We need a trackless electric transfer cart for fabrication shops that move heavy pieces between bays and don't want rails in the floor. One person drives it by remote, standing clear of the load. It goes on the data sheet as 30 t, 9 kW and 72 V (the customers' chargers are 72 V), with four hours of mixed work per charge: out laden, back empty. We'll build about 60 a year. Every cart gets a proof load of 125% before it ships.

The deck must be flat, at least 4.5 x 2 m, and no higher than 700 mm. The whole cart has to stay within 6 x 2.7 m, counting everything that sticks out, and weigh under 8 t so the shop crane can lift it empty. It runs indoors on dry concrete. Floors are rough: reckon with 20 mm out of level between wheels, and keep 60 mm free underneath. Laden, I want 20 m/min on the level, long 2.5% slopes without overheating, short 4% ramps, and it must park safely on 4%. It has to turn right round inside a 10 m circle, because the bays are tight.

People walk near it. It must stop for an obstacle in either direction and when the remote link drops, and there must be an emergency stop within reach on both long sides. Charging is done indoors, so if the battery gives off gas, ventilation has to meet EN 62485-3. The battery must be reachable with a load still on the deck. Customers also need some way to move a dead cart.

**Design reasoning**

## What 30 t does to six wheels

The cart may weigh 8 t; I aim for 6.8 t, so 36.8 t rolls, or 361 kN. With 2% drag on polyurethane tyres:

- 2.5% slope: 361 × 0.045 = 16.2 kN
- 4% ramp: 361 × 0.06 = 21.7 kN
- parked on 4%, drag ignored: 14.4 kN
- proof load: 37.5 t

## Three points on a bad floor

| Choice | Taken | Alternative | Why it loses |
|---|---|---|---|
| Steering | Two fixed drive wheels, two motor-steered twin-wheel swivels | Trailing castors | A laden swivel scrubs with about 1.8 kN m. At 200 mm of trail, two castors 3.2 m from the drive axle ask 2 × 9 × 3.2 = 58 kN m of yaw; the drives peak at 30 |
| Support | Swivels on a levelling rocker | Four rigid corners | On a 20 mm dip a stiff frame can unload a drive wheel, and with it drive and brake |
| Main beams | Cranked, 320 mm deep between the axles | Straight beams over the rocker | Over the same rocker, straight beams of that depth put the deck at 780 mm, and 700 is allowed |
| Battery | Two trays that roll out sideways | Hatch in the deck | The load covers it |

The price of the rocker is a triangular base: two drive wheels and one central pin. A 30 t load's centre must lie within 100 mm across and 200 mm along of the deck's middle; 10 t may be 300 and 800 mm off.

## A 600 mm deck

The deck is 5200 × 2300 × 15 mm. Two box beams run under it, with 20 mm webs and 180 × 20 mm bottom flanges. They rise at both ends, and the rocker passes under the shallow part.

At proof load the pin carries 161 kN from the payload. Over 1.8 m that bends the frame with 290 kN m. The section modulus, with half the deck's width counted, is 3.4 million mm³, so the flanges see about 85 MPa. S235 is enough. Nine cross plates are slotted into the webs and carry the deck's sides.

## Drive wheels

Each 4.5 kW motor gives 28.6 N m at 1500 rpm. Through 75:1 at 85% that is 1823 N m at the wheel. Two 400 mm wheels push with 18.2 kN and run at 20 rpm, or 25 m/min. The current limit holds the peak to the reducer's 3500 N m, or 35 kN together.

With the load at the edge of its zone, one drive wheel carries about 128 kN, shared by two 100 mm spherical roller bearings. Under that load alone the inner stub axle's 115 mm land, bored to 70 mm, sees 64 kN × 74 mm, or about 37 MPa; the torque arm's push can add half as much again. At peak torque the 70 mm shaft's key carries 100 kN on 4.5 × 90 mm, or 247 MPa.

A 40 N m spring brake on each motor gives 3000 N m at its wheel: 30 kN together, 15 kN alone. The torque arm, 210 mm long, puts 16.7 kN into rubber buffers.

## Swivels and rocker

A laden swivel carries about 90 kN. Scrub is 90 kN × 0.6 × 130/4 mm = 1.8 kN m. The servo gives 3.2 × 40 × 61 × 0.94 × 0.37 = 2720 N m rated and twice that at peak, inside the slewing drive's 6500. The worm is self-locking. To turn on the spot the swivels go to 76.8°, in about 10 s.

The rocker is two 30 mm S355 plates on an 80 mm pin, with 2° of swing each way. Its most stressed place is beside the jaw that holds the ring seat: an estimated 214 MPa at proof load, still to be measured. A relief under the jaw's toe keeps the stress peak off the weld's end. Sensors stop travel at 1.7°, so the cart isn't driven with a wheel in the air. That is only 1.8 mm short of the stop pads, 341 mm out from the pin, and a welded frame can be off by more. So the pads are welded on 5 mm too thick, then milled to meet their own rocker's measured back at 2°. The sensors are set last, with 44 mm packed under one swivel at a time.

## Pieces, at sixty carts a year

Nothing pays for tooling except a sand pattern, which makes 240 bearing housings a year.

| Pieces | Material | Process | What it asks |
|---|---|---|---|
| Deck, webs, cross plates | S235 | Laser | Slots with 2 mm play; webs spliced for a 3 m table |
| Main flanges, corner posts | S235 | Laser, brake | Inside radii of 40 and 10 mm |
| Edge bands | S235 tube | Saw | Mitred ends, vent for welding |
| Rocker, forks | S355 | Cut, welded, then machined | Seats and bores finished after welding |
| Wheel cores | S355 hollow bar | Turn, grind | Both seats ground in one holding |
| Stub axles | C45 | Turn, grind | Bearing shoulders |
| Drive shafts | 42CrMo4 ground bar | Saw, mill | Plain diameter |
| Rocker pin, idler axles | 42CrMo4 | Turn, grind | Stock on the seats |
| Bearing housings | Ductile iron | Sand cast, mill | 1.5° draft |
| Covers | S235, 3 mm | Laser | Wide holes for a welded frame |
| Control box | DC01, 2 mm | Laser, brake | Flat welded ends |

Bought: tyres, bearings, reducers, motors, brakes, slewing drives, cells, controllers, safety relay and scanners.

## Battery, cables and stopping

Thirty-six 2 V, 256 Ah gel cells give 72 V and 18.4 kWh. Lithium would save mass that I don't need to save. Each tray rolls out 709 mm, which brings every cell clear of the deck's edge, and has its own 250 A fuse and plug. Gas leaves through 36 holes of 25 mm in one side band: 177 cm², where EN 62485-3 asks 142.

Cables cross the main beams in bushed sleeves and run to the ends in conduits. The steering leads hang free where the rocker swings.

A two-channel safety relay is wired through both mushroom buttons, the radio and both scanners. It drops the contactor, both brakes and the controllers' interlocks. It picks up again only if both brakes are applied and the contactor is open.

## Upside down first

The frame is welded upside down on its deck and painted. Drive units are built on the bench, then bolted up to milled pads. Slewing drives and forks go on the rocker, and the pin joins it to the frame. The cart is then turned over for electrics, batteries and covers.

The slewing drives' bolts are reached from below through holes in the fork plate, so the deck needs no hatch. A reducer comes off only after its whole drive unit is lowered.

## Against the brief

| Target | Verdict |
|---|---|
| 30 t, 125% proof | To be tested; first the tyres' maker must confirm their load rating, for about 128 kN on a drive wheel and 45 on each idler |
| One driver, by remote | Not shown yet: the radio receiver is in, but the hand-held transmitter and its range have to be chosen |
| 9 kW, 72 V | Met: 2 × 4.5 kW, 36 × 2 V |
| 20 m/min | Met: 25 |
| 2.5% steady, 4% short | Short ramp met: 35 kN against 21.7. Long slope 18.2 against 16.2 at the assumed 2% drag, a thin margin: heating to be tested |
| Park on 4% | Met: 30 kN against 14.4; one brake alone gives 15, too close to count on before it is tested |
| Four hours, mixed | To be tested; about three under constant full load |
| Deck 4.5 × 2 m, under 700 mm high | Met: 5.2 × 2.3 m at 600 mm |
| 6 × 2.7 m | Met: 5.2 × 2.42 m over the lugs |
| Under 8 t | Met by estimate: 6.8 t; to be weighed |
| 20 mm uneven | Met: 20 mm across the swivels and 20 mm the other way at the drive wheels twist the rocker by 1.4°, and the sensors trip at 1.7°. A limit of 1° would allow 26 mm across the swivels alone, but stop the cart on such a floor |
| 60 mm clearance | Met: 80 mm under the reducers |
| 10 m circle | Met for room: 8.3 m. Laden, tyre scrub takes the drives above their rated torque, so a full turn on the spot is to be tested |
| Stops | Provided for obstacles and a lost link. Missed for the emergency stops: they sit only 362 mm above the floor, so one has to stoop. They must move up onto posts beside the deck, above its 600 mm; the 2.7 m leaves 200 mm a side. How the posts stand a knock from a slung load, clear the slings at the lifting lugs and take their leads past the edge bands has to be worked out. Stopping distance to be tested |
| Ventilation | Met for chargers that give the gassing gel cells no more than 1 A per 100 Ah: 177 cm² against 142. Whether the customers' own do has to be asked; a stronger one may need more holes |
| Battery access under load | Met, with the side covers off |
| Dead cart | Met, slowly: towed by its lugs, with about 7 kN laden on the level, brakes latched open, steering worms cranked by hand. On a slope it must be chocked first |

The weak spot is load placement. A heavy piece set down far off centre at the swivel end tips the deck 2° onto a stop. The sensors then block travel, but they can't prevent the tip, so the crane driver needs the load zones. These are painted on the deck as two yellow frames about its middle. With more than 10 t the hook must hang over the inner one, 200 mm across and 400 mm along; with 1.5 to 10 t, over the outer one, 600 and 1600 mm. A piece hides the frames as it comes down, so the lines of their sides are painted again on all four edge bands, where they can still be seen. None of this paint is drawn in the model yet. The manual must have every piece let down slowly, with the cart switched on and nobody beside it, and lifted again if the deck tips or the alarms sound. The rocker and frame under a load near a corner have to be worked out.

The model that follows still has its emergency stops low down. Please don't release it for building until they are up on their posts.

design.py (build123d, millimetres) builds the pieces and their assembly, and ends with product, the parts list, where each made piece names the folder of its shop programs. Its other words: bodies: what moves as one, the first standing still; joins: how the copies of a body hold; joints: a tree, each at 0 in the pose drawn; stops: copies that meet at the end of a range; couples: gears, screws, belts and cables; rolls: how it runs on the floor; cables: drawn only; order: each copy with the way it comes from, and how far; show: about six seconds of the product at work; along: threaded on before the wire is fixed; carries: the load of its use; yearly: how many are made in a year; spec: the ratings, loads, sizes and flows of such a product; drives: what moves each axis; tools: tool points with their payload; unit: two parts of one bought reducer or screw. Part 1 of 5:

FILE: design.py
"""Trackless electric transfer cart, 30 t, with a rail cart on its deck as cargo.

x runs across the deck, y along it. The drive axle is at the -y end, the control box on the -x side.
"""
import math
from functools import cache

from build123d import *


# Deck and edge band
DECK_L, DECK_W, DECK_TOP, DECK_CORNER = 5200, 2300, 600, 15
PLATE, WEB_T, HEAVY = 15, 20, 30
UNDER = DECK_TOP - PLATE
PLUG_L, PLUG_W, PLUG_Y, PLUG_XS = 110, 12, 2505, (0, 430, 830)
BAND_W, BAND_H, BAND_WALL, BAND_R = 75, 125, 8, 6
BAND_X, BAND_Y = DECK_W / 2 - 30, DECK_L / 2 - 80
BAND_LOW = UNDER - BAND_H
INNER_X, INNER_Y = BAND_X - BAND_W, BAND_Y - BAND_W
VENT_D, VENT_AT = 8, 300
# Charging gas leaves under the deck, through notches in stringers and webs and 177 cm2 of holes in the far band (EN 62485-3 asks 142)
GAS_NOTCH, GAS_NOTCH_OFFS = (70, 30), (100, 240, 380)
GAS_HOLE_D, GAS_HOLE_FROM, GAS_HOLE_PITCH, GAS_HOLE_COUNT, GAS_HOLE_ZS = 25, 45, 38, 9, (527, 562)

# Lifting lugs
LUG_YS = (-1640, -540, 540, 1640)
LUG_OUT, LUG_DROP, LUG_R, LUG_EYE, LUG_ROOT = 52, 30, 36, 42, 80
GUSSET_W, GUSSET_OFF = 28, 55

# Corner posts and covers
COVER_H, COVER_T = 300, 3
SKIRT = BAND_LOW - COVER_H
COVER_Z = SKIRT + COVER_H / 2
POST_T, POST_R, POST_BEVEL = 8, 10, 40
POST_Y = DECK_L / 2 - 28
POST_SIDE_END, POST_FRONT_END = 2340, 870
SIDE_FROM, SIDE_TO, END_COVER_L = 315, 2395, 1850
HANGER_Y, SIDE_TAB_Y, POST_SCREW_Y = 490, 1400, 2370
SCREW_NEAR, SCREW_FAR = 85, 125  # over and under the middle of a cover
SIDE_SCREWS = [*[(y, s * v) for y, v in ((HANGER_Y, SCREW_NEAR), (POST_SCREW_Y, SCREW_FAR)) for s in (-1, 1)], (SIDE_TAB_Y, SCREW_FAR)]
END_SCREW_X, END_SCREW_V, TAB_X = 900, 112, 90
END_SCREWS = [(sx * END_SCREW_X, sv * END_SCREW_V) for sx in (-1, 1) for sv in (-1, 1)] + [(TAB_X, SCREW_FAR)]
SLOT_X, SLOT_L, SLOT_W, SLOT_PITCH = 420, 200, 20, 44
ARCH_W, ARCH_H, ARCH_LOW = 90, 130, -110
WINDOW_W, WINDOW_H, WINDOW_V = 46, 54, 104
BAR_W, BAR_T, LEDGE_W, LEDGE_T, LEDGE_PLAY = 30, 15, 72, 8, 0.5

# Main beams and crossbeams
GIRDER_X, GIRDER_W, GIRDER_LOW, GIRDER_HIGH = 275, 150, 300, 480
WEB_XS = [s * GIRDER_X + t * (GIRDER_W - WEB_T) / 2 for s in (-1, 1) for t in (-1, 1)]
FLANGE_W, FLANGE_T, FLANGE_R = 180, 20, 40
STRINGER_XS, STRINGER_TAPER = (-780, -560, 560, 780), 120
DECK_RIB_OFF, DECK_RIB_LOW = 140, 515
WEB_SPLICE, FLANGE_SPLICE = -250, -100  # the laser's table is 3000 long, so webs and flanges are spliced
ROOT_FACE, WELD_BEVEL = 4, 30  # double V with a broad root face, ISO 9692-1
FRONT_KNEE, REAR_KNEE = -1760, 1500
DRIVE_Y, SWIVEL_Y, BOLSTER_OFF = -1400, 1800, 290
BOLSTER_YS = (DRIVE_Y - BOLSTER_OFF, DRIVE_Y + BOLSTER_OFF)
BULKHEAD_YS = (-HANGER_Y, HANGER_Y, 1460)
TRAY_Y = sum(BULKHEAD_YS[1:]) / 2
CROSSBEAM_YS = (-2150, 0, TRAY_Y, 2290)
SLOT_PLAY, SLOT_LEAD = 2, 5  # plate to EN 10029 class A may be 1.3 over size
HALVING_DEEP, HALVING_SHALLOW = 450, 535
BOLSTER_LOW, BELLY, LEG_X = 360, 100, 380
BULKHEAD_WINDOW, BULKHEAD_WINDOW_AT, WINDOW_R = (500, 260), (730, 340), 50
TRIM_T, TRIM_LIP, TRIM_LIP_T, TRIM_REACH = 4, 6, 2, (300, 210)
TUNNEL_WINDOW, TUNNEL_Z = (260, 110), 410
SLEEVE_D, SLEEVE_WALL, SLEEVE_L, SLEEVE_Z, SLEEVE_YS = 88.9, 4, 180, 430, (-660, 390)
CONDUIT_D, CONDUIT_WALL, CONDUIT_Z, CONDUIT_TO = 42.4, 3.2, 530, 2320
FRONT_CONDUIT_FROM, REAR_CONDUIT_FROM = 250, 450
PIPE_PLAY = 4  # a cross plate may stand 1 off either way in its slots, and pipe to EN 10255 may be bowed and 0.6 over size
SLEEVE_HOLE_Z, CONDUIT_HOLE_Z = SLEEVE_Z - PIPE_PLAY / 2, CONDUIT_Z - PIPE_PLAY / 2  # in the upturned frame a pipe lies on its holes' deck side, and is welded there
HUB_PLAY = 0.4  # a turned hub in a cut hole
END_BUSH_L, END_BUSH_WALL, END_BUSH_LIP, END_BUSH_RIB = 15, 2, 4, 0.6

# Drive wheels but for the tyre
WHEEL_D, WHEEL_W, TRACK = 400, 280, 1700
AXLE_Z = WHEEL_D / 2
CORE_D, TYRE_BAND, TYRE_GRIP, TYRE_STRETCH, CORE_PILOT_D, CORE_PILOT_L = 250, 15, 0.3, 0.22, 249.6, 25
# The lathe takes 300, so the axle is two flanged stubs and a keyed shaft to the reducer
CORE_BORE, RECESS_D, RECESS_DEPTH, RECESS_THREAD, RECESS_DRILLED = 125, 200, 45, 32, 40
STUB_FLANGE_T, STUB_BOLTS, STUB_HOLES, STUB_ROOT = 28, 165, 8, 4
PILOT_PLAY = 0.13  # in the bare core; the tyre's grip closes the recess by up to 0.1
SEAT_D, SEAT_GRIP, LAND_D, LAND_L, LEAD_IN = 100, 0.03, 115, 32, 1  # m6 in the bearings
SHAFT_D, SHAFT_PLAY = 70, 0.02  # bar sold ground to h6, in the stub's and the reducer's H7
KEY_W, KEY_H, KEY_L, KEY_DEPTH, HUB_KEYWAY = 20, 12, 110, 7.5, 39.9  # DIN 6885 A
BEARING_D, BEARING_W, BEARING_RACE = 150, 50, 128  # 24020 CC/W33
SPACER_L, SPACER_PLAY = 26, 0.1
INNER_BEARING_X = TRACK / 2 - WHEEL_W / 2 - LAND_L - BEARING_W / 2
OUTER_BEARING_X = TRACK - INNER_BEARING_X
FLOAT = 2
HOUSING_XS = (INNER_BEARING_X, OUTER_BEARING_X - FLOAT)
HOUSING_D, HOUSING_W, HOUSING_RISE, HOUSING_DRAFT = 200, 70, 140, 1.5
FOOT_L, FOOT_T, FOOT_BOLTS, FOOT_HOLE, SPOT_D, SPOT_DEPTH = 380, 40, 300, 26, 50, 2
CAP_D, CAP_T, CAP_BOLTS, CAP_SPIGOT, CAP_PLAY = 196, 12, 174, 9.9, 0.06
CAP_THREAD, CAP_DRILLED = 18, 24
SEAL_D, SEAL_W, SEAL_SEAT, SEAL_LEAD, SEAL_LEAD_L = 140, 12, 17, 2, 6
DOME_D, DOME_H, DOME_WALL = 140, 22, 5
END_PLATE_D, END_PLATE_T, END_BOLTS, END_GAP, END_THREAD, END_DRILLED = 116, 15, 40, 2, 24, 30
NIPPLE_ANGLE, NIPPLE_THREAD, GREASE_D = 135, 8, 7
PAD_L, PAD_W, PAD_T, PAD_STEP, PAD_PLAY, PAD_LEAD = 450, 90, 40, 5, 0.5, 2
PAD_Z = AXLE_Z + HOUSING_RISE
PAD_TOP = PAD_Z - PAD_STEP + PAD_T
PAD_WEB_XS, SCALLOP_R = (HOUSING_XS[0], INNER_X - HEAVY / 2), 40

# Reducer, motor, brake and torque arm
RATIO, MOTOR_NM, MOTOR_RPM, EFFICIENCY = 75, 28.6, 1500, 0.85
REDUCER_NM, QUILL_L, QUILL_D, QUILL_BOSS = 3500, 240, 95, 145
REDUCER_X = INNER_BEARING_X - BEARING_W / 2 - SPACER_L - QUILL_L / 2
CASE_W, CASE_WALL, CASE_FRONT, CASE_BACK, CASE_LOW, CASE_TOP = 196, 14, 125, 215, 120, 200
GEAR_D, INPUT_RISE, INPUT_D, MOTOR_FACE = 200, 20, 50, 262
MOTOR_FLANGE_D, MOTOR_FLANGE_T, MOTOR_BOLTS, MOTOR_PILOT, MOTOR_SHAFT = 250, 14, 215, 180, 28  # IEC B5, FF215
MOTOR_D, MOTOR_L, ROTOR_D, ROTOR_L = 176, 290, 110, 140
TERMINAL_AT, TERMINAL_BOX, TERMINAL_Z = 190, (130, 62, 100), 125
BRAKE_NM, BRAKE_D, BRAKE_L, BRAKE_BOLTS, RELEASE_AT, RELEASE_L = 40, 165, 70, 145, 45, 112
BRAKE_SWITCH, BRAKE_SWITCH_AT = (30, 20, 32), 16
STUB_X = (TRACK - WHEEL_W) / 2 + RECESS_DEPTH  # where the inner stub's flange seats
STUB_SHOULDER = RECESS_DEPTH + LAND_L
STUB_L = STUB_SHOULDER + BEARING_W - END_GAP
SHAFT_FROM = REDUCER_X - QUILL_L / 2 + END_GAP
SHAFT_L = STUB_X - SHAFT_FROM
KEY_ATS = (REDUCER_X - SHAFT_FROM, SHAFT_L - STUB_L / 2)
ARM_T, ARM_W, ARM_REACH, ARM_BOLTS, ARM_EYE = 30, 150, 210, (100, 140), (40, 60)
ARM_Z = AXLE_Z + CASE_TOP
BUFFER_D, BUFFER_H, BUFFER_BORE, BUFFER_FLANGE = 100, 30, 33, 14
ANCHOR_W, ANCHOR_L = 110, 120
ANCHOR_Z = ARM_Z + ARM_T + BUFFER_H

# Levelling rocker
PIVOT_Z, SWING, SWIVEL_X = 290, 2, 750
ROCKER_T, ROCKER_GAP, ROCKER_LOW, ROCKER_BACK, ROCKER_TOP = 30, 80, 160, 438, 555
ROCKER_KNEE, ROCKER_SHOULDER, ROCKER_CHIN, ROCKER_CHEEK_Z = 390, 410, 440, 400
JAW_ROOT, LOWER_JAW, UPPER_JAW, JAW_PLAY = 450, 575, 630, 1.5
JAW_TOE, JAW_RELIEF_R, JAW_RELIEF_DEEP = 20, 70, 25
DIAPHRAGM_ATS, DIAPHRAGM_H = ((300, 190), (455, 245)), 220
HUB_D, HUB_L, BUSH_D, BUSH_L, BUSH_GRIP = 140, 190, 95, 70, 0.09
BUSH_FLANGE_D, BUSH_FLANGE_T = 125, 8
PIN_D, PIN_PLAY, END_FLOAT = 80, 0.1, 1.5
CHEEK_OFF = HUB_L / 2 + BUSH_FLANGE_T + END_FLOAT + HEAVY / 2
CHEEK_R, RIB_X, RIB_L, RIB_LOW = 90, 115, 190, 360
PIN_L = 2 * CHEEK_OFF + HEAVY + 5
KEEPER_W, KEEPER_T, KEEPER_PITCH, KEEPER_RISE = 80, 12, 44, 85
STOP_W, STOP_L, STOP_T = 80, 170, 10
STOP_Z = GIRDER_HIGH - FLANGE_T - STOP_T
STOP_EDGE = (STOP_Z - PIVOT_Z - (ROCKER_BACK - PIVOT_Z) / math.cos(math.radians(SWING))) / math.tan(math.radians(SWING))
# The frame stands on the drive wheels and the pin, so a load's centre keeps within this zone, painted about the deck's middle, to either side across and along:
# 30 t, 100 and 200; 10 t, 300 and 800; 1.5 t, anywhere. A load that tips the frame swings the rocker past TILT_LIMIT, which blocks travel.
TILT_LIMIT, TILT_X, TILT_GAP, TILT_SETTING = 1.7, 500, 5, 4  # a floor 20 out at both axles twists the rocker by 1.4
TILT_D, TILT_L, TILT_PLUG, TILT_NUT = 18, 55, (15, 30), (24, 4)  # IEC 60947-5-2, M18
TILT_BRACKET, TILT_BRACKET_LOW = (50, 95), 460

# Steered swivels
IDLER_D, IDLER_W, IDLER_IN = 350, 130, 50
IDLER_Z = IDLER_D / 2
LEG_T, LEG_W, LEG_R = 80, 200, 85
FORK_D, FORK_T, FORK_Z, FORK_DRAINS, SPIGOT_H, SPIGOT_PLAY = 310, 30, 365, (160, 80), 3, 0.1
ACCESS_D = 30  # for an M16 cap screw and its bit socket
WORM_RATIO, WORM_EFFICIENCY = 61, 0.37
RING_D, RING_RACE, RING_PILOT, RING_H, RING_BOLTS, RING_HOLES, RING_THREAD = 300, 222, 240, 70, 270, 16, 30
SLEW_D, SLEW_H, SLEW_STEP, SLEW_PAD, SLEW_BORE, SLEW_BOLTS, SLEW_HOLES = 320, 90, 10, 220, 130, 175, 8
SLEW_COUNTERBORE, SLEW_SUNK = 26, 17  # DIN 974-1
WORM_D, WORM_OFF, WORM_Z, WORM_TUBE, WORM_FACE, WORM_BEARING_AT = 43, 172, 45, 80, 180, 130
SERVO_NM, SERVO_RPM, SERVO_RATIO, SERVO_EFFICIENCY = 3.2, 3000, 40, 0.94
SERVO_FLANGE, SERVO_FLANGE_T, SERVO_BOLTS, SERVO_PILOT, SERVO_SHAFT, SERVO_SHAFT_L = 110, 15, 130, 80, 25, 50
SERVO_GEAR_D, SERVO_GEAR_L, SERVO_W, SERVO_L = 100, 110, 80, 280
RING_Z = FORK_Z + FORK_T - SPIGOT_H
SEAT_Z = RING_Z + SLEW_H - SPIGOT_H  # the ring seat's raw underside
SEAT_W, SEAT_T, SEAT_CORNER, SEAT_FACED = 240, 50, 90, 226
TAPER_BORE, TAPER_D, TAPER_W, TAPER_ATS, TAPER_SHOULDER = 70, 110, 25, (12, 48), 100  # 32014 X
CUP_SEAT = TAPER_D - 0.04  # N7
AXLE_D, AXLE_GRIP, AXLE_L, AXLE_LAND, COLLAR_D, COLLAR_T = 90, 0.09, 296, 80, 100, 9
CIRCLIP_T, CIRCLIP_D, CIRCLIP_GROOVE, CIRCLIP_GROOVE_W = 3, 103, 86.5, 3.15  # DIN 471
NUT_THREAD, NUT_PITCH, NUT_D, NUT_H = 65, 2, 85, 21  # GUK 13
RELIEF_W, RELIEF_D = 4.15, 62
IDLER_SEAL_W, IDLER_SEAL_LEAD, IDLER_SEAL_LEAD_L = 10, 1, 3
HUB_CAP_D, HUB_CAP_T, HUB_CAP_SPIGOT, HUB_CAP_BOLTS, HUB_THREAD, HUB_DRILLED = 148, 6, 6, 132, 13, 18

# Battery
CELL, CELL_GAP, CELL_ROWS, CELL_COLUMNS = (158, 141, 266), 1, 3, 6
POLE_OFF, POLE_D, POLE_H, POLE_THREAD, LINK_T = 45, 28, 10, 20, 4
BARREL_D, BARREL_FROM, BARREL_TO = 18, 16, 45
TRAY_T, TRAY_R, TRAY_W, TRAY_L, TRAY_H = 4, 4, 494, 854, 270
TRAY_X, TRAY_Z, TRAY_END_T = 700, 85, 10
EAR_X, EAR_Z, EAR_R, EAR_EYE = 80, 302, 24, 22  # for 2 t shackles
ROLLER_D, ROLLER_W, ROLLER_OUT, ROLLER_HUB, ROLLER_HUB_L = 52.5, 17, 26.5, 30, 6  # combined bearing 4.053
RAIL_H, RAIL_W, RAIL_T, RAIL_L, RAIL_Z = 65, 30, 6, 2200, 205
RAIL_FOOT, RAIL_FOOT_HOLE, RAIL_FOOT_XS, RAIL_HOLE_D, RAIL_WASHER_T = (50, 20, 50), 30, (-1012, -430, 430, 1012), 18, 6
SHIM_T = 5  # 2 to 8 behind each foot: the rails are set to 1 over the tray's rollers, though the welded bay may be 6 off either way
ROLLER_XS, TAIL_H, TAIL_PAST = (40, 340), 90, 28
OUT_STOP_X, OUT_STOP_OFF = 1080, 18  # the tray rolls out 709, which brings every cell clear of the deck
CLEAT_W, CLEAT_T, CLEAT_PLAY, TRAY_STOP = 40, 10, 6, (30, 20, 70)
CLEAT_Z = RAIL_Z - (RAIL_H + TRAY_STOP[2]) / 2
HANDLE_D, HANDLE_L, HANDLE_OUT, HANDLE_R, HANDLE_Z = 14, 500, 52, 25, 185
CONNECTOR, CONNECTOR_Z, CONNECTOR_SCREWS, CONNECTOR_LEADS, CONNECTOR_NOSE, CONNECTOR_PAD = (70, 108, 33), 185, 35, 35, 30, (40, 15, 70)  # 350 A, two poles
TRAY_FUSE_AT, TRAY_FUSE_FOOT, TRAY_FUSE_COVER, TRAY_FUSE_NECK, TRAY_FUSE_PADS = 240, (56, 150, 6), (46, 100, 42), 20, 126
BAY = BULKHEAD_YS[2] - BULKHEAD_YS[1] - WEB_T
RAIL_SPAN = BAY - 2 * SHIM_T
RAIL_BOLT_Z = RAIL_Z + RAIL_H / 2 + RAIL_FOOT_HOLE

# Control box
BOX_W, BOX_H, BOX_DEPTH, BOX_T, BOX_R = 600, 280, 320, 2, 2
BOX_X, BOX_Z = 1090, BAND_LOW - BOX_H / 2
BOX_BORDER, DOOR_GAP = 20, 2
DOOR_W, DOOR_H = BOX_W / 2 - BOX_BORDER - 1.5 * DOOR_GAP, BOX_H - 2 * BOX_BORDER - 2 * DOOR_GAP
HINGE_U, HINGE_DEEP, HINGE_V = BOX_W / 2 - BOX_BORDER - 10, 8, 80
PANEL_HOLE, PANEL_THREAD = 22.5, 22  # IEC 60947-5-1, 22 mm
LOCK_AT, STOP_AT, METER_AT = (45, 15), (170, 42), (170, -25)
DOOR_STOP, DOOR_LIP = (460, 24, 3), (24, 170)
LOCK_DEEP, CAM_T, CAM_L, CAM_W, CAM_SQUARE, CAM_RAMP, CAM_PAINT = 18, 3, 105, 20, 8, 2, 0.3
CYLINDER_D, CYLINDER_OUT, KEY_SLOT = 15, 11, (2, 8, 6)
CARRIER_W, CARRIER_T, CARRIER_XS, BOX_BOLT_Y, SERVICE_BOLT_Y = 50, 20, (1010, 830), 325, 275

# Inside the control box, u to the right and v up as seen through the doors
BACK_W, BACK_H, BACK_T, BACK_OPENING = 570, 266, 8, (540, 214)
BACK_X, WELD_NUT_H = BOX_X - BOX_DEPTH, 4
BACK_SCREWS = [(u, v) for u in (-250, 0, 250) for v in (-122, 122)]
CONTROLLER_ATS, CONTROLLER, CONTROLLER_SCREWS = ((198, 0), (62, 0)), (130, 196, 60), (112, 180)
CONTROLLER_STUDS = {"plus": (-25, 60), "minus": (-25, -60), "u": (25, 45), "v": (25, 15), "w": (25, -15), "hall": (25, -45), "control": (-25, 0), "key": (-25, 30)}
CONTACTOR_AT, CONTACTOR, CONTACTOR_SCREWS = (-48, 50), (64, 70, 70), 90
BUS_AT, BUS, BUS_SCREWS = (-48, -62), (64, 40, 30), 60
CONVERTER_AT, CONVERTER, CONVERTER_SCREWS = (-197, -72), (100, 60, 35), 120
CONTROL_FUSE_AT, STEERING_FUSE_AT, CONTROL_FUSE, CONTROL_FUSE_SCREWS = (-116, -66), (-93, -66), (20, 38, 30), 56
SINK_AT, SINK, SINK_FINS, SINK_SCREWS = (130, 0), (260, 190, 40), 20, (208, 120)
SAFETY_RELAY_AT, SAFETY_RELAY, SAFETY_RELAY_SCREWS = (-1035, 200), (76, 45, 111), 60  # in x and y, on the box's floor
EAR_T, STUD_H, CONTROLLER_STUD_D, MAIN_STUD_D = 6, 10, 14, 16
BOOT_WALL, BOOT_L, BOOT_UNDER = 2.5, 22, 0.05
BOARD_AT, BOARD, BOARD_SCREWS, STANDOFF_H = (-180, 30), (170, 110, 2), (160, 60), 10
PLUG_V = 47
LOWER_PLUGS = {"supply": -70, "relay contacts": -48, "contactor": -28, "brake 1": -10, "brake 2": 11, "alarm 1": 28, "alarm 2": 39, "charger": 50, "feedback": 61, "steering": 75}
UPPER_PLUGS = {"sensor 1": -75, "sensor 2": -61, "scanner 1": -41, "scanner 2": -15, "radio": 15, "controller 1": 44, "controller 2": 68}
PLUGS = {**{name: (u, -PLUG_V) for name, u in LOWER_PLUGS.items()}, **{name: (u, PLUG_V) for name, u in UPPER_PLUGS.items()},
         "relay channels": (-69, 13), "stop 1": (-68, -5), "stop 2": (-28, -10), "tilt 1": (54, 4), "tilt 2": (70, 4)}
ENTRY_X, ENTRY_CUT, ENTRY_RIM, ENTRY_T = 930, (100, 190), 6, 4
LANES = (-900, -930, -960)
MOTOR_ENTRY = [(x, BOX_Z + CONTROLLER_STUDS[k][1], d) for x in LANES[:2] for k, d in (("u", 9), ("v", 9), ("w", 9), ("hall", 6))] + [(LANES[2], BOX_Z - v, 6) for v in (15, 45)]
SUPPLY_ENTRY = {"plus": (-915, 380, 14), "minus": (-962, 258, 14), "charge": (-925, 248, 9), "stop": (-915, 280, 6), "radio": (-942, 362, 8), "pilot": (-895, 272, 6),
                "steering plus": (-945, 340, 6), "steering minus": (-945, 320, 6), "steering bus": (-945, 300, 6), "tilt 1": (-965, 290, 5), "tilt 2": (-965, 315, 5),
                **{f"{kind} {n}": (x, z, 6) for kind, z in (("scanner", 345), ("sensor", 325), ("alarm", 305)) for n, x in ((1, -900), (2, -920))}}

# Service panel on the far side, and the sensors behind the end covers
SERVICE_T, SERVICE_R, SERVICE_FLANGE = 4, 4, 120
TUB_US, TUB_H, TUB_DEPTH, TUB_LIP, TUB_SCREW_OFF, TUB_SCREW_VS = (-256, 130), 260, 206, 28, 17, (-105, 0, 105)
SERVICE_ENTRY_X = 945
SERVICE_ENTRY = {"battery": (962, 258, 14), "plus": (912, 320, 14), "charge": (965, 390, 9), "pilot": (940, 390, 6), "stop": (908, 362, 6)}
FUSE_AT, CHARGE_FUSE_AT, FUSE, FUSE_SCREWS, FUSE_LID = (-140, -62), (-140, 0), (120, 40, 36), 104, (78, 28)
ISOLATOR_AT, ISOLATOR, ISOLATOR_SCREWS, ISOLATOR_NECK = (10, 0), (80, 80, 60), 64, 40
SOCKET_AT, SOCKET, SOCKET_SCREWS, SOCKET_MOUTH, SOCKET_OUT = (-140, 70), (100, 44, 60), 82, (56, 28), 22
CAP_WALL, CAP_DEEP = 2.5, 12
STOP_2_AT = (95, 42)
RADIO_AT, RADIO, RADIO_SCREWS = (210, 10), (90, 140, 55), 70
SENSOR_Y, SENSOR_T, SENSOR_POST_W, SENSOR_ARM_H = 2490, 5, 140, 120
SCANNER_AT, SCANNER_SCREWS, SCANNER_HEAD = (0, ARCH_LOW + 55), 48, 46
SCANNER = (70, 90, POST_Y - SENSOR_Y - SENSOR_T)  # its head looks along the cover's face to both corners
PERSON_AT, PERSON, PERSON_SCREWS = (0, WINDOW_V), (42, 48, 76), 28
ALARM_AT, ALARM_D, ALARM_L, ALARM_SCREWS = (-SLOT_X, 0), 96, 66, 60
LEAD_HOLE = 12

# Cargo: a rail cart on four short logs, its outside only
LOG_D, LOG_L, LOG_H, LOG_X = 172, 450, 165, 590
LOG_ATS = ((-LOG_X, -1015), (-LOG_X + 40, 920), (LOG_X, -450), (LOG_X, 920))
CARGO_Y, CARGO_Z = 160, DECK_TOP + LOG_H
CARGO_L, CARGO_W, CARGO_BAND_H, CARGO_DECK, CARGO_LIP = 3440, 1760, 145, 10, 35
CARGO_BEAM_X, CARGO_BEAM_W, CARGO_BEAM_H = 600, 240, 315
CARGO_BLOCK, CARGO_BLOCK_Y = (65, 180, 145), 1180
CARGO_WHEEL_Y, CARGO_WHEEL_Z, CARGO_WHEEL_D, CARGO_BEARING = 1390, 60, 290, (24, 280, 240)
CARGO_BUFFER_Z, CARGO_BOX, CARGO_SWITCH, CARGO_SWITCH_OFF = 80, (590, 250, 300), (34, 40, 80), 190
CARGO_HOSE_D, CARGO_HOSE_DEEPS = 36, (115, 165, 215)
CARGO_BORDER, CARGO_SEAM, CARGO_LOCK_AT = 18, 6, (45, -15)

CLEARANCE = {3: 3.4, 4: 4.5, 5: 5.5, 6: 6.6, 8: 9, 10: 11, 12: 13.5, 16: 17.5, 20: 22}
WASHER_T, CAM_WASHER_T, LOCKNUT_HEX, LOCKNUT_H = 2, 1.2, 8.4, 11.4
SIDES = (-1, 1)
BASE = (Align.CENTER, Align.CENTER, Align.MIN)
TOP = (Align.CENTER, Align.CENTER, Align.MAX)
CUT = Mode.SUBTRACT


def circle_of(diameter, count, start=0):
    """The places of holes on a bolt circle."""
    return [(diameter / 2 * math.cos(a), diameter / 2 * math.sin(a)) for a in (math.radians(start + 360 * k / count) for k in range(count))]


def corners(width, height):
    return [(sx * width / 2, sy * height / 2) for sx in SIDES for sy in SIDES]


def pair(pitch, about=(0, 0), upright=False):
    return [(about[0], about[1] + s * pitch / 2) if upright else (about[0] + s * pitch / 2, about[1]) for s in SIDES]


def moved(points, by):
    return [(u + by[0], v + by[1]) for u, v in points]


def mirrored(half):
    """A whole outline from its right half."""
    return [*half, *[(-x, y) for x, y in reversed(half)]]


def strip(line, thickness, radius):
    """The section of a bent plate, from its middle line and its inside radius."""
    with BuildSketch() as section:
        with BuildLine():
            FilletPolyline(*line, radius=radius + thickness / 2)
        trace(line_width=thickness)
    return section.sketch.clean()


def half_section(points):
    """A turned outline of (radius, z) points."""
    with BuildSketch(Plane.XZ) as section:
        Polygon(*points, align=None)
    return section.sketch


def ring_section(bore, outside, length, edge=0.5):
    r, big = bore / 2, outside / 2
    return half_section([(r + edge, 0), (big - edge, 0), (big, edge), (big, length - edge), (big - edge, length), (r + edge, length), (r, length - edge), (r, edge)])


def blind_hole(thread, tap_drill, threaded, drilled):
    """A tapped blind hole that runs down from z = 0 and ends in the drill's point."""
    with BuildPart() as hole:
        point = tap_drill / 2 / math.tan(math.radians(59))
        revolve(half_section([(0, 0), (thread / 2, 0), (thread / 2, -threaded), (tap_drill / 2, -threaded), (tap_drill / 2, -drilled), (0, -drilled - point)]), Axis.Z)
    return hole.part


# ---------------------------------------------------------------- welded frame

def make_deck_plate():
    """A quarter of the deck; the laser's table takes no more."""
    with BuildPart() as part:
        with BuildSketch() as plan:
            Rectangle(DECK_W / 2, DECK_L / 2, align=Align.MIN)
            fillet(plan.vertices().sort_by_distance((DECK_W, DECK_L, 0))[0], DECK_CORNER)
            with Locations([(x, PLUG_Y) for x in PLUG_XS]):
                SlotOverall(PLUG_L, PLUG_W, mode=CUT)  # plug welds to the end band
        extrude(amount=PLATE / 2, both=True)
    return part.part


def flange_line(knee, splice=FLANGE_SPLICE):
    """The middle of a main beam's bottom flange: level from the splice, up at 45 degrees, level to the end band."""
    way, rise = math.copysign(1, knee), GIRDER_HIGH - GIRDER_LOW
    low, high = GIRDER_LOW - FLANGE_T / 2, GIRDER_HIGH - FLANGE_T / 2
    return [(splice, low), (knee, low), (knee + way * rise, high), (way * INNER_Y, high)]


def weld_bevels(knee, thickness):
    """What is ground off both faces of a plate's end, which lies at x = 0, for a double V."""
    back = math.copysign((thickness - ROOT_FACE) / 2 * math.tan(math.radians(WELD_BEVEL)), knee)
    with BuildSketch() as section:
        Polygon((0, ROOT_FACE / 2), (back, thickness / 2), (0, thickness / 2), align=None)
        mirror(about=Plane.XZ)
    return section.sketch


def halving_slot(thickness, mouth, end):
    """A slot for a crossing plate, flared at its mouth."""
    half, lead = (thickness + SLOT_PLAY) / 2, math.copysign(SLOT_LEAD, end - mouth)
    with BuildSketch() as slot:
        Polygon(*mirrored([(half + SLOT_LEAD, mouth), (half, mouth + lead), (half, end)]), align=None)
    return slot.sketch


GAS_NOTCHES = [(TRAY_Y + s * off, UNDER) for s in SIDES for off in GAS_NOTCH_OFFS]


def gas_notches(start, end):
    with BuildSketch() as notches:
        with Locations([at for at in GAS_NOTCHES if start < at[0] < end]):
            RectangleRounded(GAS_NOTCH[0], 2 * GAS_NOTCH[1], GAS_NOTCH[1] / 2)
    return notches.sketch


def beam_flange(knee):
    line = flange_line(knee)
    bevels = Pos(*line[0]) * weld_bevels(knee, FLANGE_T)
    with BuildPart() as part:
        extrude(strip(line, FLANGE_T, FLANGE_R), FLANGE_W / 2, both=True)
        extrude(bevels, FLANGE_W, both=True, mode=CUT)
    return part.part


def make_front_flange():
    return beam_flange(FRONT_KNEE)


def make_rear_flange():
    return beam_flange(REAR_KNEE)


def web_outline(knee):
    line = flange_line(knee, WEB_SPLICE)
    flange, (start, end) = strip(line, FLANGE_T, FLANGE_R), sorted((WEB_SPLICE, line[-1][0]))
    slots = [Pos(y, 0) * halving_slot(thickness, UNDER, halving) for ys, thickness, halving in (
        (BOLSTER_YS, HEAVY, HALVING_DEEP), (BULKHEAD_YS, WEB_T, HALVING_DEEP), (CROSSBEAM_YS, WEB_T, HALVING_SHALLOW)) for y in ys if start < y < end]
    notches = [gas_notches(start, end)] if start < TRAY_Y < end else []
    with BuildSketch() as side:
        with BuildLine():
            FilletPolyline(*line, radius=FLANGE_R + FLANGE_T / 2)
            Polyline(line[-1], (line[-1][0], UNDER), (WEB_SPLICE, UNDER), line[0])
        make_face()
        add([flange, *slots, *notches], mode=CUT)
        with Locations([(y, SLEEVE_HOLE_Z) for y in SLEEVE_YS]):
            Circle((SLEEVE_D + PIPE_PLAY) / 2, mode=CUT)
    return side.sketch


def beam_web(knee):
    outline, bevels = web_outline(knee), Plane.XZ * Pos(WEB_SPLICE, 0) * weld_bevels(knee, WEB_T)
    with BuildPart() as part:
        extrude(outline, WEB_T / 2, both=True)
        extrude(bevels, DECK_TOP, both=True, mode=CUT)
    return part.part


def make_front_web():
    return beam_web(FRONT_KNEE)


def make_rear_web():
    return beam_web(REAR_KNEE)


def stringer(*lower_edge):
    (start, _), (end, _) = lower_edge[0], lower_edge[-1]
    cuts = [Pos(y, 0) * halving_slot(WEB_T, GIRDER_HIGH, HALVING_SHALLOW) for y in BULKHEAD_YS + CROSSBEAM_YS if start < y < end]
    cuts += [gas_notches(start, end)] if start < TRAY_Y < end else []
    with BuildPart() as part:
        with BuildSketch():
            Polygon(*lower_edge, (end, UNDER), (start, UNDER), align=None)
            add(cuts, mode=CUT)
        extrude(amount=WEB_T / 2, both=True)
    return part.part


DECK_RIB_YS = (SWIVEL_Y - DECK_RIB_OFF, SWIVEL_Y + DECK_RIB_OFF)


def make_front_stringer():
    return stringer((-INNER_Y, GIRDER_HIGH), (BOLSTER_YS[0] - HEAVY / 2, GIRDER_HIGH))


def make_middle_stringer():
    end = DECK_RIB_YS[0] - WEB_T / 2
    return stringer((BOLSTER_YS[1] + HEAVY / 2, GIRDER_HIGH), (end - STRINGER_TAPER, GIRDER_HIGH), (end, DECK_RIB_LOW))


def make_rear_stringer():
    start = DECK_RIB_YS[1] + WEB_T / 2
    return stringer((start, DECK_RIB_LOW), (start + STRINGER_TAPER, GIRDER_HIGH), (INNER_Y, GIRDER_HIGH))


DECK_RIB_FROM = GIRDER_X + GIRDER_W / 2
DECK_RIB = (UNDER - DECK_RIB_LOW, WEB_T, INNER_X - DECK_RIB_FROM)


def make_deck_rib():
    """Two carry the deck over each swivel, from the main beam to the band; the rocker swings between them."""
    return flat_bar(*DECK_RIB)


def cross_plate(half, thickness, halving, stringers=(), windows=(), rail_holes=()):
    """A plate across the whole frame, halved into the webs and stringers. Its ends are the outriggers."""
    slots = [*[Pos(x, 0) * halving_slot(WEB_T, half[0][1], halving) for x in WEB_XS], *[Pos(x, 0) * halving_slot(WEB_T, UNDER, HALVING_SHALLOW) for x in stringers]]
    with BuildPart() as part:
        with BuildSketch():
            Polygon(*mirrored(half), align=None)
            add(slots, mode=CUT)
            with Locations((0, CONDUIT_HOLE_Z)):
                Circle((CONDUIT_D + PIPE_PLAY) / 2, mode=CUT)
            for centre, size in windows:
                with Locations(centre):
                    RectangleRounded(*size, WINDOW_R, mode=CUT)
            if rail_holes:
                with Locations(rail_holes):
                    Circle(RAIL_HOLE_D / 2, mode=CUT)
        extrude(amount=thickness / 2, both=True)
    return part.part


def make_crossbeam():
    return cross_plate([(INNER_X, GIRDER_HIGH), (INNER_X, UNDER)], WEB_T, HALVING_SHALLOW, STRINGER_XS)


def make_bolster():
    edge = GIRDER_X + GIRDER_W / 2
    half = [(edge + PLATE, GIRDER_LOW), (LEG_X + PLATE, BOLSTER_LOW), (INNER_X, BOLSTER_LOW), (INNER_X, UNDER)]
    return cross_plate(half, HEAVY, HALVING_DEEP)


def make_bulkhead():
    half = [(LEG_X, GIRDER_LOW), (LEG_X, BELLY), (INNER_X - 45, BELLY), (INNER_X, BELLY + 80), (INNER_X, UNDER)]
    x, z = BULKHEAD_WINDOW_AT
    windows = [((-x, z), BULKHEAD_WINDOW), ((x, z), BULKHEAD_WINDOW), ((0, TUNNEL_Z), TUNNEL_WINDOW)]
    return cross_plate(half, WEB_T, HALVING_DEEP, STRINGER_XS, windows, [(foot, RAIL_BOLT_Z) for foot in RAIL_FOOT_XS])


def make_window_trim():
    """It covers the sill and the outer edge of a bulkhead's window that cables pass; its origin is the window's middle."""
    width, height = BULKHEAD_WINDOW
    with BuildPart() as part:
        for inside, thickness, mode in ((TRIM_T, WEB_T + 2 * TRIM_LIP_T, Mode.ADD), (0, WEB_T, CUT)):
            with BuildSketch():
                RectangleRounded(width + 2 * TRIM_LIP, height + 2 * TRIM_LIP, WINDOW_R + TRIM_LIP)
                RectangleRounded(width - 2 * inside, height - 2 * inside, WINDOW_R - inside, mode=CUT)
            extrude(amount=thickness / 2, both=True, mode=mode)
        with Locations((width / 2, -height / 2)):
            Box(2 * TRIM_REACH[0], 2 * TRIM_REACH[1], 2 * WEB_T, mode=Mode.INTERSECT)
    return part.part


def edge_band(half_length):
    """Rectangular tube along z, mitred at both ends; +x is its outer face."""
    with BuildPart() as part:
        with BuildSketch():
            RectangleRounded(BAND_W, BAND_H, BAND_R)
            Rectangle(BAND_W - 2 * BAND_WALL, BAND_H - 2 * BAND_WALL, mode=CUT)
        extrude(amount=half_length, both=True)
        with BuildSketch(Plane.XZ):
            Polygon((BAND_W / 2, half_length), (-BAND_W / 2, half_length - BAND_W), (-BAND_W / 2, BAND_W - half_length), (BAND_W / 2, -half_length), align=None)
        extrude(amount=BAND_H, both=True, mode=Mode.INTERSECT)
        with BuildSketch(Plane.YZ):
            with Locations((0, half_length - VENT_AT)):
                Circle(VENT_D / 2)
        extrude(amount=-BAND_W, mode=CUT)
    return part.part


def make_side_band():
    return edge_band(BAND_Y)


GAS_HOLES = [(z - UNDER + BAND_H / 2, -TRAY_Y + s * (GAS_HOLE_FROM + k * GAS_HOLE_PITCH)) for z in GAS_HOLE_ZS for s in SIDES for k in range(GAS_HOLE_COUNT)]


def make_vented_band():
    """The far side band, drilled through both walls beside the battery."""
    band = edge_band(BAND_Y)
    with BuildPart() as part:
        add(band)
        with BuildSketch(Plane.YZ):
            with Locations(GAS_HOLES):
                Circle(GAS_HOLE_D / 2)
        extrude(amount=BAND_W, both=True, mode=CUT)
    return part.part


def make_end_band():
    return edge_band(BAND_X)


def make_lifting_lug():
    with BuildPart() as part:
        with BuildSketch():
            with Locations((LUG_OUT, -LUG_DROP)):
                Circle(LUG_R)
            Polygon((0, 0), (0, -LUG_ROOT), (LUG_OUT, -LUG_DROP - LUG_R), (LUG_OUT, 0), align=None)
            with Locations((LUG_OUT, -LUG_DROP)):
                Circle(LUG_EYE / 2, mode=CUT)
        extrude(amount=PLATE / 2, both=True)
    return part.part


def make_lug_gusset():
    with BuildPart() as part:
        with BuildSketch():
            Polygon((0, 0), (0, -LUG_ROOT), (5, -LUG_ROOT), (GUSSET_W, -5), (GUSSET_W, 0), align=None)
        extrude(amount=PLATE / 2, both=True)
    return part.part


def post_line():
    x, y = BAND_X - POST_T / 2, POST_Y - POST_T / 2
    return [(x, POST_SIDE_END), (x, y - POST_BEVEL), (x - POST_BEVEL, y), (POST_FRONT_END, y)]


def make_corner_post():
    with BuildPart() as part:
        extrude(strip(post_line(), POST_T, POST_R), COVER_H / 2, both=True)
        with BuildSketch(Plane.YZ.offset(BAND_X)):
            with Locations(pair(2 * SCREW_FAR, (POST_SCREW_Y, 0), upright=True)):
                Circle(4)
        extrude(amount=-POST_T, mode=CUT)
        with BuildSketch(Plane.XZ.offset(-POST_Y)):
            with Locations(pair(2 * END_SCREW_V, (END_SCREW_X, 0), upright=True)):
                Circle(4)
        extrude(amount=POST_T, mode=CUT)
    return part.part


def flat_bar(width, thickness, length, holes=(), thread=8):
    """A sawn flat along z from 0, with tapped holes through its thickness (y)."""
    with BuildPart() as part:
        Box(width, thickness, length, align=BASE)
        if holes:
            with Locations([Location((0, 0, z), (90, 0, 0)) for z in holes]):
                Cylinder(thread / 2, thickness, mode=CUT)
    return part.part


HANGER_L = COVER_H - 5
HANGER_HOLES = [COVER_H / 2 + s * SCREW_NEAR for s in SIDES]
TAB_HOLE = COVER_H / 2 - SCREW_FAR - LEDGE_T
TAB_L = 2 * TAB_HOLE + LEDGE_T  # one way up it hangs from an end ledge, the other way from a side band
CARRIER_L = 2 * HANGER_Y - WEB_T
CARRIER_HOLES = [CARRIER_L / 2 + s * y for y in (BOX_BOLT_Y, SERVICE_BOLT_Y) for s in SIDES]


def make_cover_hanger():
    return flat_bar(BAR_W, BAR_T, HANGER_L, HANGER_HOLES)


def make_cover_tab():
    return flat_bar(BAR_W, BAR_T, TAB_L, [TAB_HOLE])


def make_end_ledge():
    """It closes the step from the end band to the cover, and the tops of two posts; y = 0 is its outer edge."""
    x, bevel = BAND_X - POST_T - LEDGE_PLAY, POST_BEVEL - 2
    back = POST_T + LEDGE_PLAY
    half = [(POST_FRONT_END - LEDGE_PLAY, 0), (POST_FRONT_END - LEDGE_PLAY, back), (x - bevel, back), (x, back + bevel), (x, LEDGE_W)]
    with BuildPart() as part:
        with BuildSketch():
            Polygon(*mirrored(half), align=None)
        extrude(amount=LEDGE_T)
    return part.part


def make_box_carrier():
    return flat_bar(CARRIER_W, CARRIER_T, CARRIER_L, CARRIER_HOLES, 10)


def make_stop_pad():
    """Drawn as milled. It is welded on 5 thicker, and milled in the frame to meet its own rocker's measured back at the end of the swing."""
    return flat_bar(STOP_W, STOP_T, STOP_L)


def tube(outside, wall, length):
    with BuildPart() as part:
        with BuildSketch():
            Circle(outside / 2)
            Circle(outside / 2 - wall, mode=CUT)
        extrude(amount=length)
    return part.part


def make_cable_sleeve():
    return tube(SLEEVE_D, SLEEVE_WALL, SLEEVE_L)


def make_front_conduit():
    return tube(CONDUIT_D, CONDUIT_WALL, CONDUIT_TO + FRONT_CONDUIT_FROM)


def make_rear_conduit():
    return tube(CONDUIT_D, CONDUIT_WALL, CONDUIT_TO - REAR_CONDUIT_FROM)


def end_bush(outside, wall):
    """It keeps the cables off a tube's cut edge; z = 0 is the tube's end."""
    seat, big = outside / 2 - wall, outside / 2
    bore = seat - END_BUSH_WALL
    with BuildPart() as part:
        revolve(half_section([(bore, -END_BUSH_L), (seat - 1, -END_BUSH_L), (seat, 2 - END_BUSH_L), (seat + END_BUSH_RIB, -7), (seat, -6), (seat, 0),
                              (big, 0), (big, END_BUSH_LIP), (seat, END_BUSH_LIP), (bore, 1)]), Axis.Z)
    return part.part


def make_sleeve_bush():
    return end_bush(SLEEVE_D, SLEEVE_WALL)


def make_conduit_bush():
    return end_bush(CONDUIT_D, CONDUIT_WALL)


def make_bearing_pad():
    """The step at each end is the housing's shear block."""
    with BuildPart() as part:
        Box(PAD_L, PAD_W, PAD_T, align=TOP)
        Box(FOOT_L + 2 * PAD_PLAY, PAD_W, PAD_STEP, align=TOP, mode=CUT)
        chamfer(part.edges().filter_by(Axis.Y).group_by(Axis.Z)[-1].sort_by(Axis.X)[1:3], PAD_LEAD)
        with Locations(pair(FOOT_BOLTS)):
            Hole(12)  # M24
    return part.part


def make_pad_web():
    with BuildPart() as part:
        with BuildSketch():
            Rectangle(2 * BOLSTER_OFF - HEAVY, UNDER - PAD_TOP, align=(Align.CENTER, Align.MIN))
            with Locations(pair(FOOT_BOLTS)):
                Circle(SCALLOP_R, mode=CUT)
        extrude(amount=HEAVY / 2, both=True)
    return part.part


ANCHOR_HOLE = BOLSTER_OFF - HEAVY / 2 - ARM_REACH


def make_torque_anchor():
    with BuildPart() as part:
        with BuildSketch() as plan:
            Rectangle(ANCHOR_W, ANCHOR_L, align=(Align.CENTER, Align.MIN))
            fillet(plan.vertices().group_by(Axis.Y)[-1], 30)
            with Locations((0, ANCHOR_HOLE)):
                Circle(10, mode=CUT)  # M20
        extrude(amount=HEAVY)
    return part.part


KEEPER_ON_PIN, KEEPER_ON_CHEEK, CHEEK_CLAMPS = pair(KEEPER_PITCH), pair(KEEPER_PITCH, (0, KEEPER_RISE)), pair(150, (0, 100))


def make_rocker_cheek():
    """Its origin is the pivot."""
    inner, top, step = GIRDER_X - GIRDER_W / 2, UNDER - PIVOT_Z, GIRDER_HIGH - PIVOT_Z + 10
    with BuildPart() as part:
        with BuildSketch() as face:
            Polygon(*mirrored([(CHEEK_R, -CHEEK_R), (inner - 25, step - 60), (inner - 25, step), (inner, step), (inner, top)]), align=None)
            fillet(face.vertices().group_by(Axis.Y)[0], 60)
            Circle(PIN_D / 2, mode=CUT)
            with Locations((0, CONDUIT_HOLE_Z - PIVOT_Z)):
                Circle((CONDUIT_D + PIPE_PLAY) / 2, mode=CUT)
            with Locations(KEEPER_ON_CHEEK):
                Circle(6, mode=CUT)  # M12
            with Locations(CHEEK_CLAMPS):
                Circle(CLEARANCE[6] / 2, mode=CUT)  # they hold it down for boring
        extrude(amount=HEAVY / 2, both=True)
        chamfer(part.edges().filter_by(GeomType.CIRCLE).filter_by(lambda e: abs(e.radius - PIN_D / 2) < 0.1), 1)
    return part.part


def make_cheek_rib():
    with BuildPart() as part:
        with BuildSketch():
            Polygon((0, 0), (0, RIB_LOW - UNDER), (25, RIB_LOW - UNDER), (RIB_L, -40), (RIB_L, 0), align=None)
        extrude(amount=PLATE / 2, both=True)
    return part.part


OUT_STOP_HOLES = [RAIL_L / 2 + s * OUT_STOP_X for s in SIDES]


def make_battery_rail():
    """A channel across the whole cart, for the rollers of both trays; its back is y = 0. A bolt through each end stops the tray."""
    with BuildPart() as part:
        with BuildSketch():
            Rectangle(RAIL_H, RAIL_W, align=(Align.CENTER, Align.MIN))
            with Locations((0, RAIL_T)):
                Rectangle(RAIL_H - 2 * RAIL_T, RAIL_W, align=(Align.CENTER, Align.MIN), mode=CUT)
        extrude(amount=RAIL_L)
        with Locations([Location((0, OUT_STOP_OFF, z), (0, 90, 0)) for z in OUT_STOP_HOLES]):
            Cylinder(CLEARANCE[10] / 2, RAIL_H, mode=CUT)
    return part.part


def make_rail_foot():
    """It stands on the rail, flush with its back, and is bolted to the bulkhead from outside the bay."""
    return flat_bar(*RAIL_FOOT, [RAIL_FOOT_HOLE], 12)


def make_rail_shim():
    """It hangs on the foot's bolt, and backs foot and rail. A pack of leaves of 0.5, 1 and 2, drawn as one."""
    width, _, height = RAIL_FOOT
    with BuildPart() as part:
        with BuildSketch():
            with Locations((0, height - RAIL_FOOT_HOLE)):
                RectangleRounded(width, height + RAIL_H, 3, align=(Align.CENTER, Align.MAX))
            Circle(CLEARANCE[12] / 2, mode=CUT)
            Rectangle(CLEARANCE[12], height + RAIL_H, align=(Align.CENTER, Align.MAX), mode=CUT)
        extrude(amount=SHIM_T / 2, both=True)
    return part.part


def make_tray_stop():
    """It hangs under the rail. The tray's cleat runs home against it, and is bolted to it."""
    return flat_bar(*TRAY_STOP, [TRAY_STOP[2] / 2], 10)


SENSOR_HOLES = [*pair(SCANNER_SCREWS, SCANNER_AT), *pair(PERSON_SCREWS, PERSON_AT, upright=True), *pair(ALARM_SCREWS, ALARM_AT)]


def make_sensor_bracket():
    half, arm, reach = SENSOR_POST_W / 2, SENSOR_ARM_H / 2, ALARM_AT[0] - SENSOR_ARM_H / 2
    top = COVER_H / 2
    with BuildPart() as part:
        with BuildSketch():
            Polygon((half, top), (reach, top), (reach, -arm), (-half, -arm), (-half, ARCH_LOW), (half, ARCH_LOW), align=None)
            with Locations(((reach - half) / 2 + 35, 45)):
                RectangleRounded(230, 120, 25, mode=CUT)
            with Locations(SENSOR_HOLES):
                Circle(CLEARANCE[5] / 2, mode=CUT)
            with Locations(SCANNER_AT, PERSON_AT, ALARM_AT):
                Circle(LEAD_HOLE / 2, mode=CUT)
        extrude(amount=SENSOR_T)
    return part.part


# ---------------------------------------------------------------- covers

def make_side_cover():
    with BuildPart() as part:
        with BuildSketch():
            with Locations(((SIDE_FROM + SIDE_TO) / 2, 0)):
                RectangleRounded(SIDE_TO - SIDE_FROM, COVER_H, 3)
            with Locations(SIDE_SCREWS):
                Circle(CLEARANCE[10] / 2, mode=CUT)  # wide for M8: the frame is welded
        extrude(amount=COVER_T / 2, both=True)
    return part.part

def make_end_cover():
    with BuildPart() as part:
        with BuildSketch():
            RectangleRounded(END_COVER_L, COVER_H, 3)
            with GridLocations(2 * SLOT_X, SLOT_PITCH, 2, 3):
                SlotOverall(SLOT_L, SLOT_W, mode=CUT)
            with Locations((0, ARCH_LOW)):
                Rectangle(ARCH_W, ARCH_H - ARCH_W / 2, align=(Align.CENTER, Align.MIN), mode=CUT)
            with Locations((0, ARCH_LOW + ARCH_H - ARCH_W / 2)):
                Circle(ARCH_W / 2, mode=CUT)
            with Locations((0, WINDOW_V)):
                RectangleRounded(WINDOW_W, WINDOW_H, 10, mode=CUT)
            with Locations(END_SCREWS):
                Circle(CLEARANCE[10] / 2, mode=CUT)
        extrude(amount=COVER_T / 2, both=True)
    return part.part


# ---------------------------------------------------------------- drive units

def core_outline(width, bore):
    """A wheel core with a pilot for the tyre; bore runs from the top face to the bottom one."""
    rim, pilot = (CORE_D + TYRE_GRIP) / 2, CORE_PILOT_D / 2
    return half_section([(rim - 2, 0), (rim, 2), (rim, width - CORE_PILOT_L - 1), (pilot, width - CORE_PILOT_L), (pilot, width - 2), (pilot - 2, width), *bore])


STUB_SCREWS = circle_of(STUB_BOLTS, STUB_HOLES, 180 / STUB_HOLES)


def make_drive_wheel_core():
    """A recess in each face centres a stub axle."""
    recess = [(CORE_BORE / 2, RECESS_DEPTH), (RECESS_D / 2, RECESS_DEPTH), (RECESS_D / 2, LEAD_IN), (RECESS_D / 2 + LEAD_IN, 0)]
    hole = blind_hole(16, 14, RECESS_THREAD, RECESS_DRILLED)
    with BuildPart() as part:
        revolve(core_outline(WHEEL_W, [*[(r, WHEEL_W - z) for r, z in reversed(recess)], *recess]), Axis.Z)
        with Locations([Location((x, y, z), (turn, 0, 0)) for x, y in STUB_SCREWS for z, turn in ((RECESS_DEPTH, 180), (WHEEL_W - RECESS_DEPTH, 0))]):
            add(hole, mode=CUT)
    return part.part


def tyre_band(width):
    """Its bore is CORE_D, so it grips by TYRE_GRIP."""
    with BuildPart() as part:
        revolve(ring_section(CORE_D + TYRE_STRETCH, CORE_D + 2 * TYRE_BAND, width, 1.5), Axis.Z)
    return part.part


def tyre(diameter, width):
    r, big = CORE_D / 2 + TYRE_BAND, diameter / 2
    with BuildPart() as part:
        revolve(half_section([(r, 1.5), (big, 5), (big, width - 5), (r, width - 1.5)]), Axis.Z)
        fillet(part.edges().filter_by(GeomType.CIRCLE).group_by(SortBy.RADIUS)[-1], 6)
    return part.part


def make_drive_tyre_band():
    return tyre_band(WHEEL_W)


def make_drive_tyre():
    return tyre(WHEEL_D, WHEEL_W)


END_HOLES = circle_of(END_BOLTS, 3, 60)


def stub_axle(bore):
    """z = 0 seats in the wheel. The seal runs on the land, whose end leads its lip on and is the bearing's shoulder."""
    rim, land, seat = (RECESS_D - PILOT_PLAY) / 2, LAND_D / 2, (SEAT_D + SEAT_GRIP) / 2
    outside = [(rim - LEAD_IN, 0), (rim, LEAD_IN), (rim, STUB_FLANGE_T - LEAD_IN), (rim - LEAD_IN, STUB_FLANGE_T), (land + STUB_ROOT, STUB_FLANGE_T), (land, STUB_FLANGE_T + STUB_ROOT),
               (land, STUB_SHOULDER - SEAL_LEAD_L), (land - SEAL_LEAD, STUB_SHOULDER), (seat, STUB_SHOULDER), (seat, STUB_L - LEAD_IN), (seat - LEAD_IN, STUB_L)]
    with BuildPart() as part:
        revolve(half_section([*outside, *bore]), Axis.Z)
        with Locations(STUB_SCREWS):
            Hole(CLEARANCE[16] / 2)
    return part.part


def make_inner_stub_axle():
    r = SHAFT_D / 2
    stub = stub_axle([(r + LEAD_IN, STUB_L), (r, STUB_L - LEAD_IN), (r, LEAD_IN), (r + LEAD_IN, 0)])
    with BuildPart() as part:
        add(stub)
        Box(HUB_KEYWAY, KEY_W, STUB_L, align=(Align.MIN, Align.CENTER, Align.MIN), mode=CUT)
    return part.part


def make_outer_stub_axle():
    stub, hole = stub_axle([(0, STUB_L), (0, 0)]), blind_hole(12, 10.2, END_THREAD, END_DRILLED)
    with BuildPart() as part:
        add(stub)
        with Locations([(x, y, STUB_L) for x, y in END_HOLES]):
            add(hole, mode=CUT)
    return part.part


def make_drive_shaft():
    """It slides into stub and reducer, and its end plates draw reducer, spacer and bearing against the stub's shoulder."""
    hole = blind_hole(12, 10.2, END_THREAD, END_DRILLED)
    with BuildPart() as part:
        Cylinder((SHAFT_D - SHAFT_PLAY) / 2, SHAFT_L, align=BASE)
        chamfer(part.edges().filter_by(GeomType.CIRCLE), LEAD_IN)
        with BuildSketch(Plane.YZ.offset(SHAFT_D / 2 - KEY_DEPTH)):
            with Locations([(0, z) for z in KEY_ATS]):
                SlotOverall(KEY_L, KEY_W, rotation=90)
        extrude(amount=KEY_H, mode=CUT)
        with Locations([Location((x, y, z), (turn, 0, 0)) for x, y in END_HOLES for z, turn in ((0, 180), (SHAFT_L, 0))]):
            add(hole, mode=CUT)
    return part.part


def make_key():
    with BuildPart() as part:
        with BuildSketch(Plane.YZ):
            SlotOverall(KEY_L, KEY_W, rotation=90)
        extrude(amount=KEY_H)
    return part.part


def make_shaft_spacer():
    with BuildPart() as part:
        revolve(ring_section(SHAFT_D + SPACER_PLAY, LAND_D, SPACER_L, LEAD_IN), Axis.Z)
    return part.part


def make_shaft_end_plate():
    with BuildPart() as part:
        with BuildSketch():
            Circle(END_PLATE_D / 2)
            with Locations(END_HOLES):
                Circle(CLEARANCE[12] / 2, mode=CUT)
        extrude(amount=END_PLATE_T / 2, both=True)
    return part.part


def housing_outline(stock=0):
    """The pillow block on its parting plane, base toward +x; stock is left on the base and on the ends of the foot."""
    r, base, foot, end = HOUSING_D / 2, HOUSING_RISE + stock, HOUSING_RISE - FOOT_T, FOOT_L / 2 + stock
    with BuildSketch() as outline:
        with BuildLine():
            FilletPolyline((0, r), (foot, r), (foot, end), (base, end), (base, -end), (foot, -end), (foot, -r), (0, -r), radius=[18, 6, 1, 1, 6, 18])
            ThreePointArc((0, -r), (-r, 0), (0, r))
        make_face()
    return outline.sketch


CAP_HOLES = circle_of(CAP_BOLTS, 4)
NIPPLE_PLACE = Rot(0, 0, NIPPLE_ANGLE) * Location((HOUSING_D / 2 - 2, 0, 0), (0, 90, 0))
HOUSING_STOCK = 3.5


def make_bearing_housing():
    outline, hole = housing_outline(HOUSING_STOCK), blind_hole(8, 6.8, CAP_THREAD, CAP_DRILLED)
    with BuildPart() as part:
        extrude(outline, HOUSING_W / 2, taper=HOUSING_DRAFT)
        mirror(about=Plane.XY)
        Box(2 * HOUSING_RISE, FOOT_L, HOUSING_W, mode=Mode.INTERSECT)
        Cylinder(BEARING_D / 2, HOUSING_W, mode=CUT)
        chamfer(part.edges().filter_by(GeomType.CIRCLE).filter_by(lambda e: abs(e.radius - BEARING_D / 2) < 0.1), 1)
        with Locations([Location((x, y, s * HOUSING_W / 2), (90 - 90 * s, 0, 0)) for x, y in CAP_HOLES for s in SIDES]):
            add(hole, mode=CUT)
        with Locations([Location((HOUSING_RISE - FOOT_T + SPOT_DEPTH, y, 0), (0, -90, 0)) for y, _ in pair(FOOT_BOLTS)]):
            Cylinder(FOOT_HOLE / 2, FOOT_T, align=TOP, mode=CUT)
            Cylinder(SPOT_D / 2, 2 * SPOT_DEPTH, align=BASE, mode=CUT)
        with Locations(NIPPLE_PLACE):
            Cylinder(9, 4, align=BASE, mode=CUT)
            Cylinder(4, NIPPLE_THREAD, align=TOP, mode=CUT)
            Cylinder(GREASE_D / 2, 30, align=TOP, mode=CUT)
    return part.part


SPIGOT_R = (BEARING_D - CAP_PLAY) / 2


def make_seal_cover():
    """z = 0 seats on the housing; two spigots locate the bearing's outer ring, with 0.2 of end play."""
    big, seal, bore, floor = CAP_D / 2, SEAL_D / 2, LAND_D / 2 + 1, SEAL_SEAT - CAP_SPIGOT
    with BuildPart() as part:
        revolve(half_section([(seal + 1, -CAP_SPIGOT), (SPIGOT_R - 1, -CAP_SPIGOT), (SPIGOT_R, 1 - CAP_SPIGOT), (SPIGOT_R, 0), (big, 0), (big, CAP_T - 1), (big - 1, CAP_T),
                              (bore, CAP_T), (bore, floor), (seal, floor), (seal, 1 - CAP_SPIGOT)]), Axis.Z)
        with Locations(CAP_HOLES):
            Hole(CLEARANCE[8] / 2)
    return part.part


SHORT_SPIGOT = (HOUSING_W - BEARING_W) / 2 - 2 * FLOAT
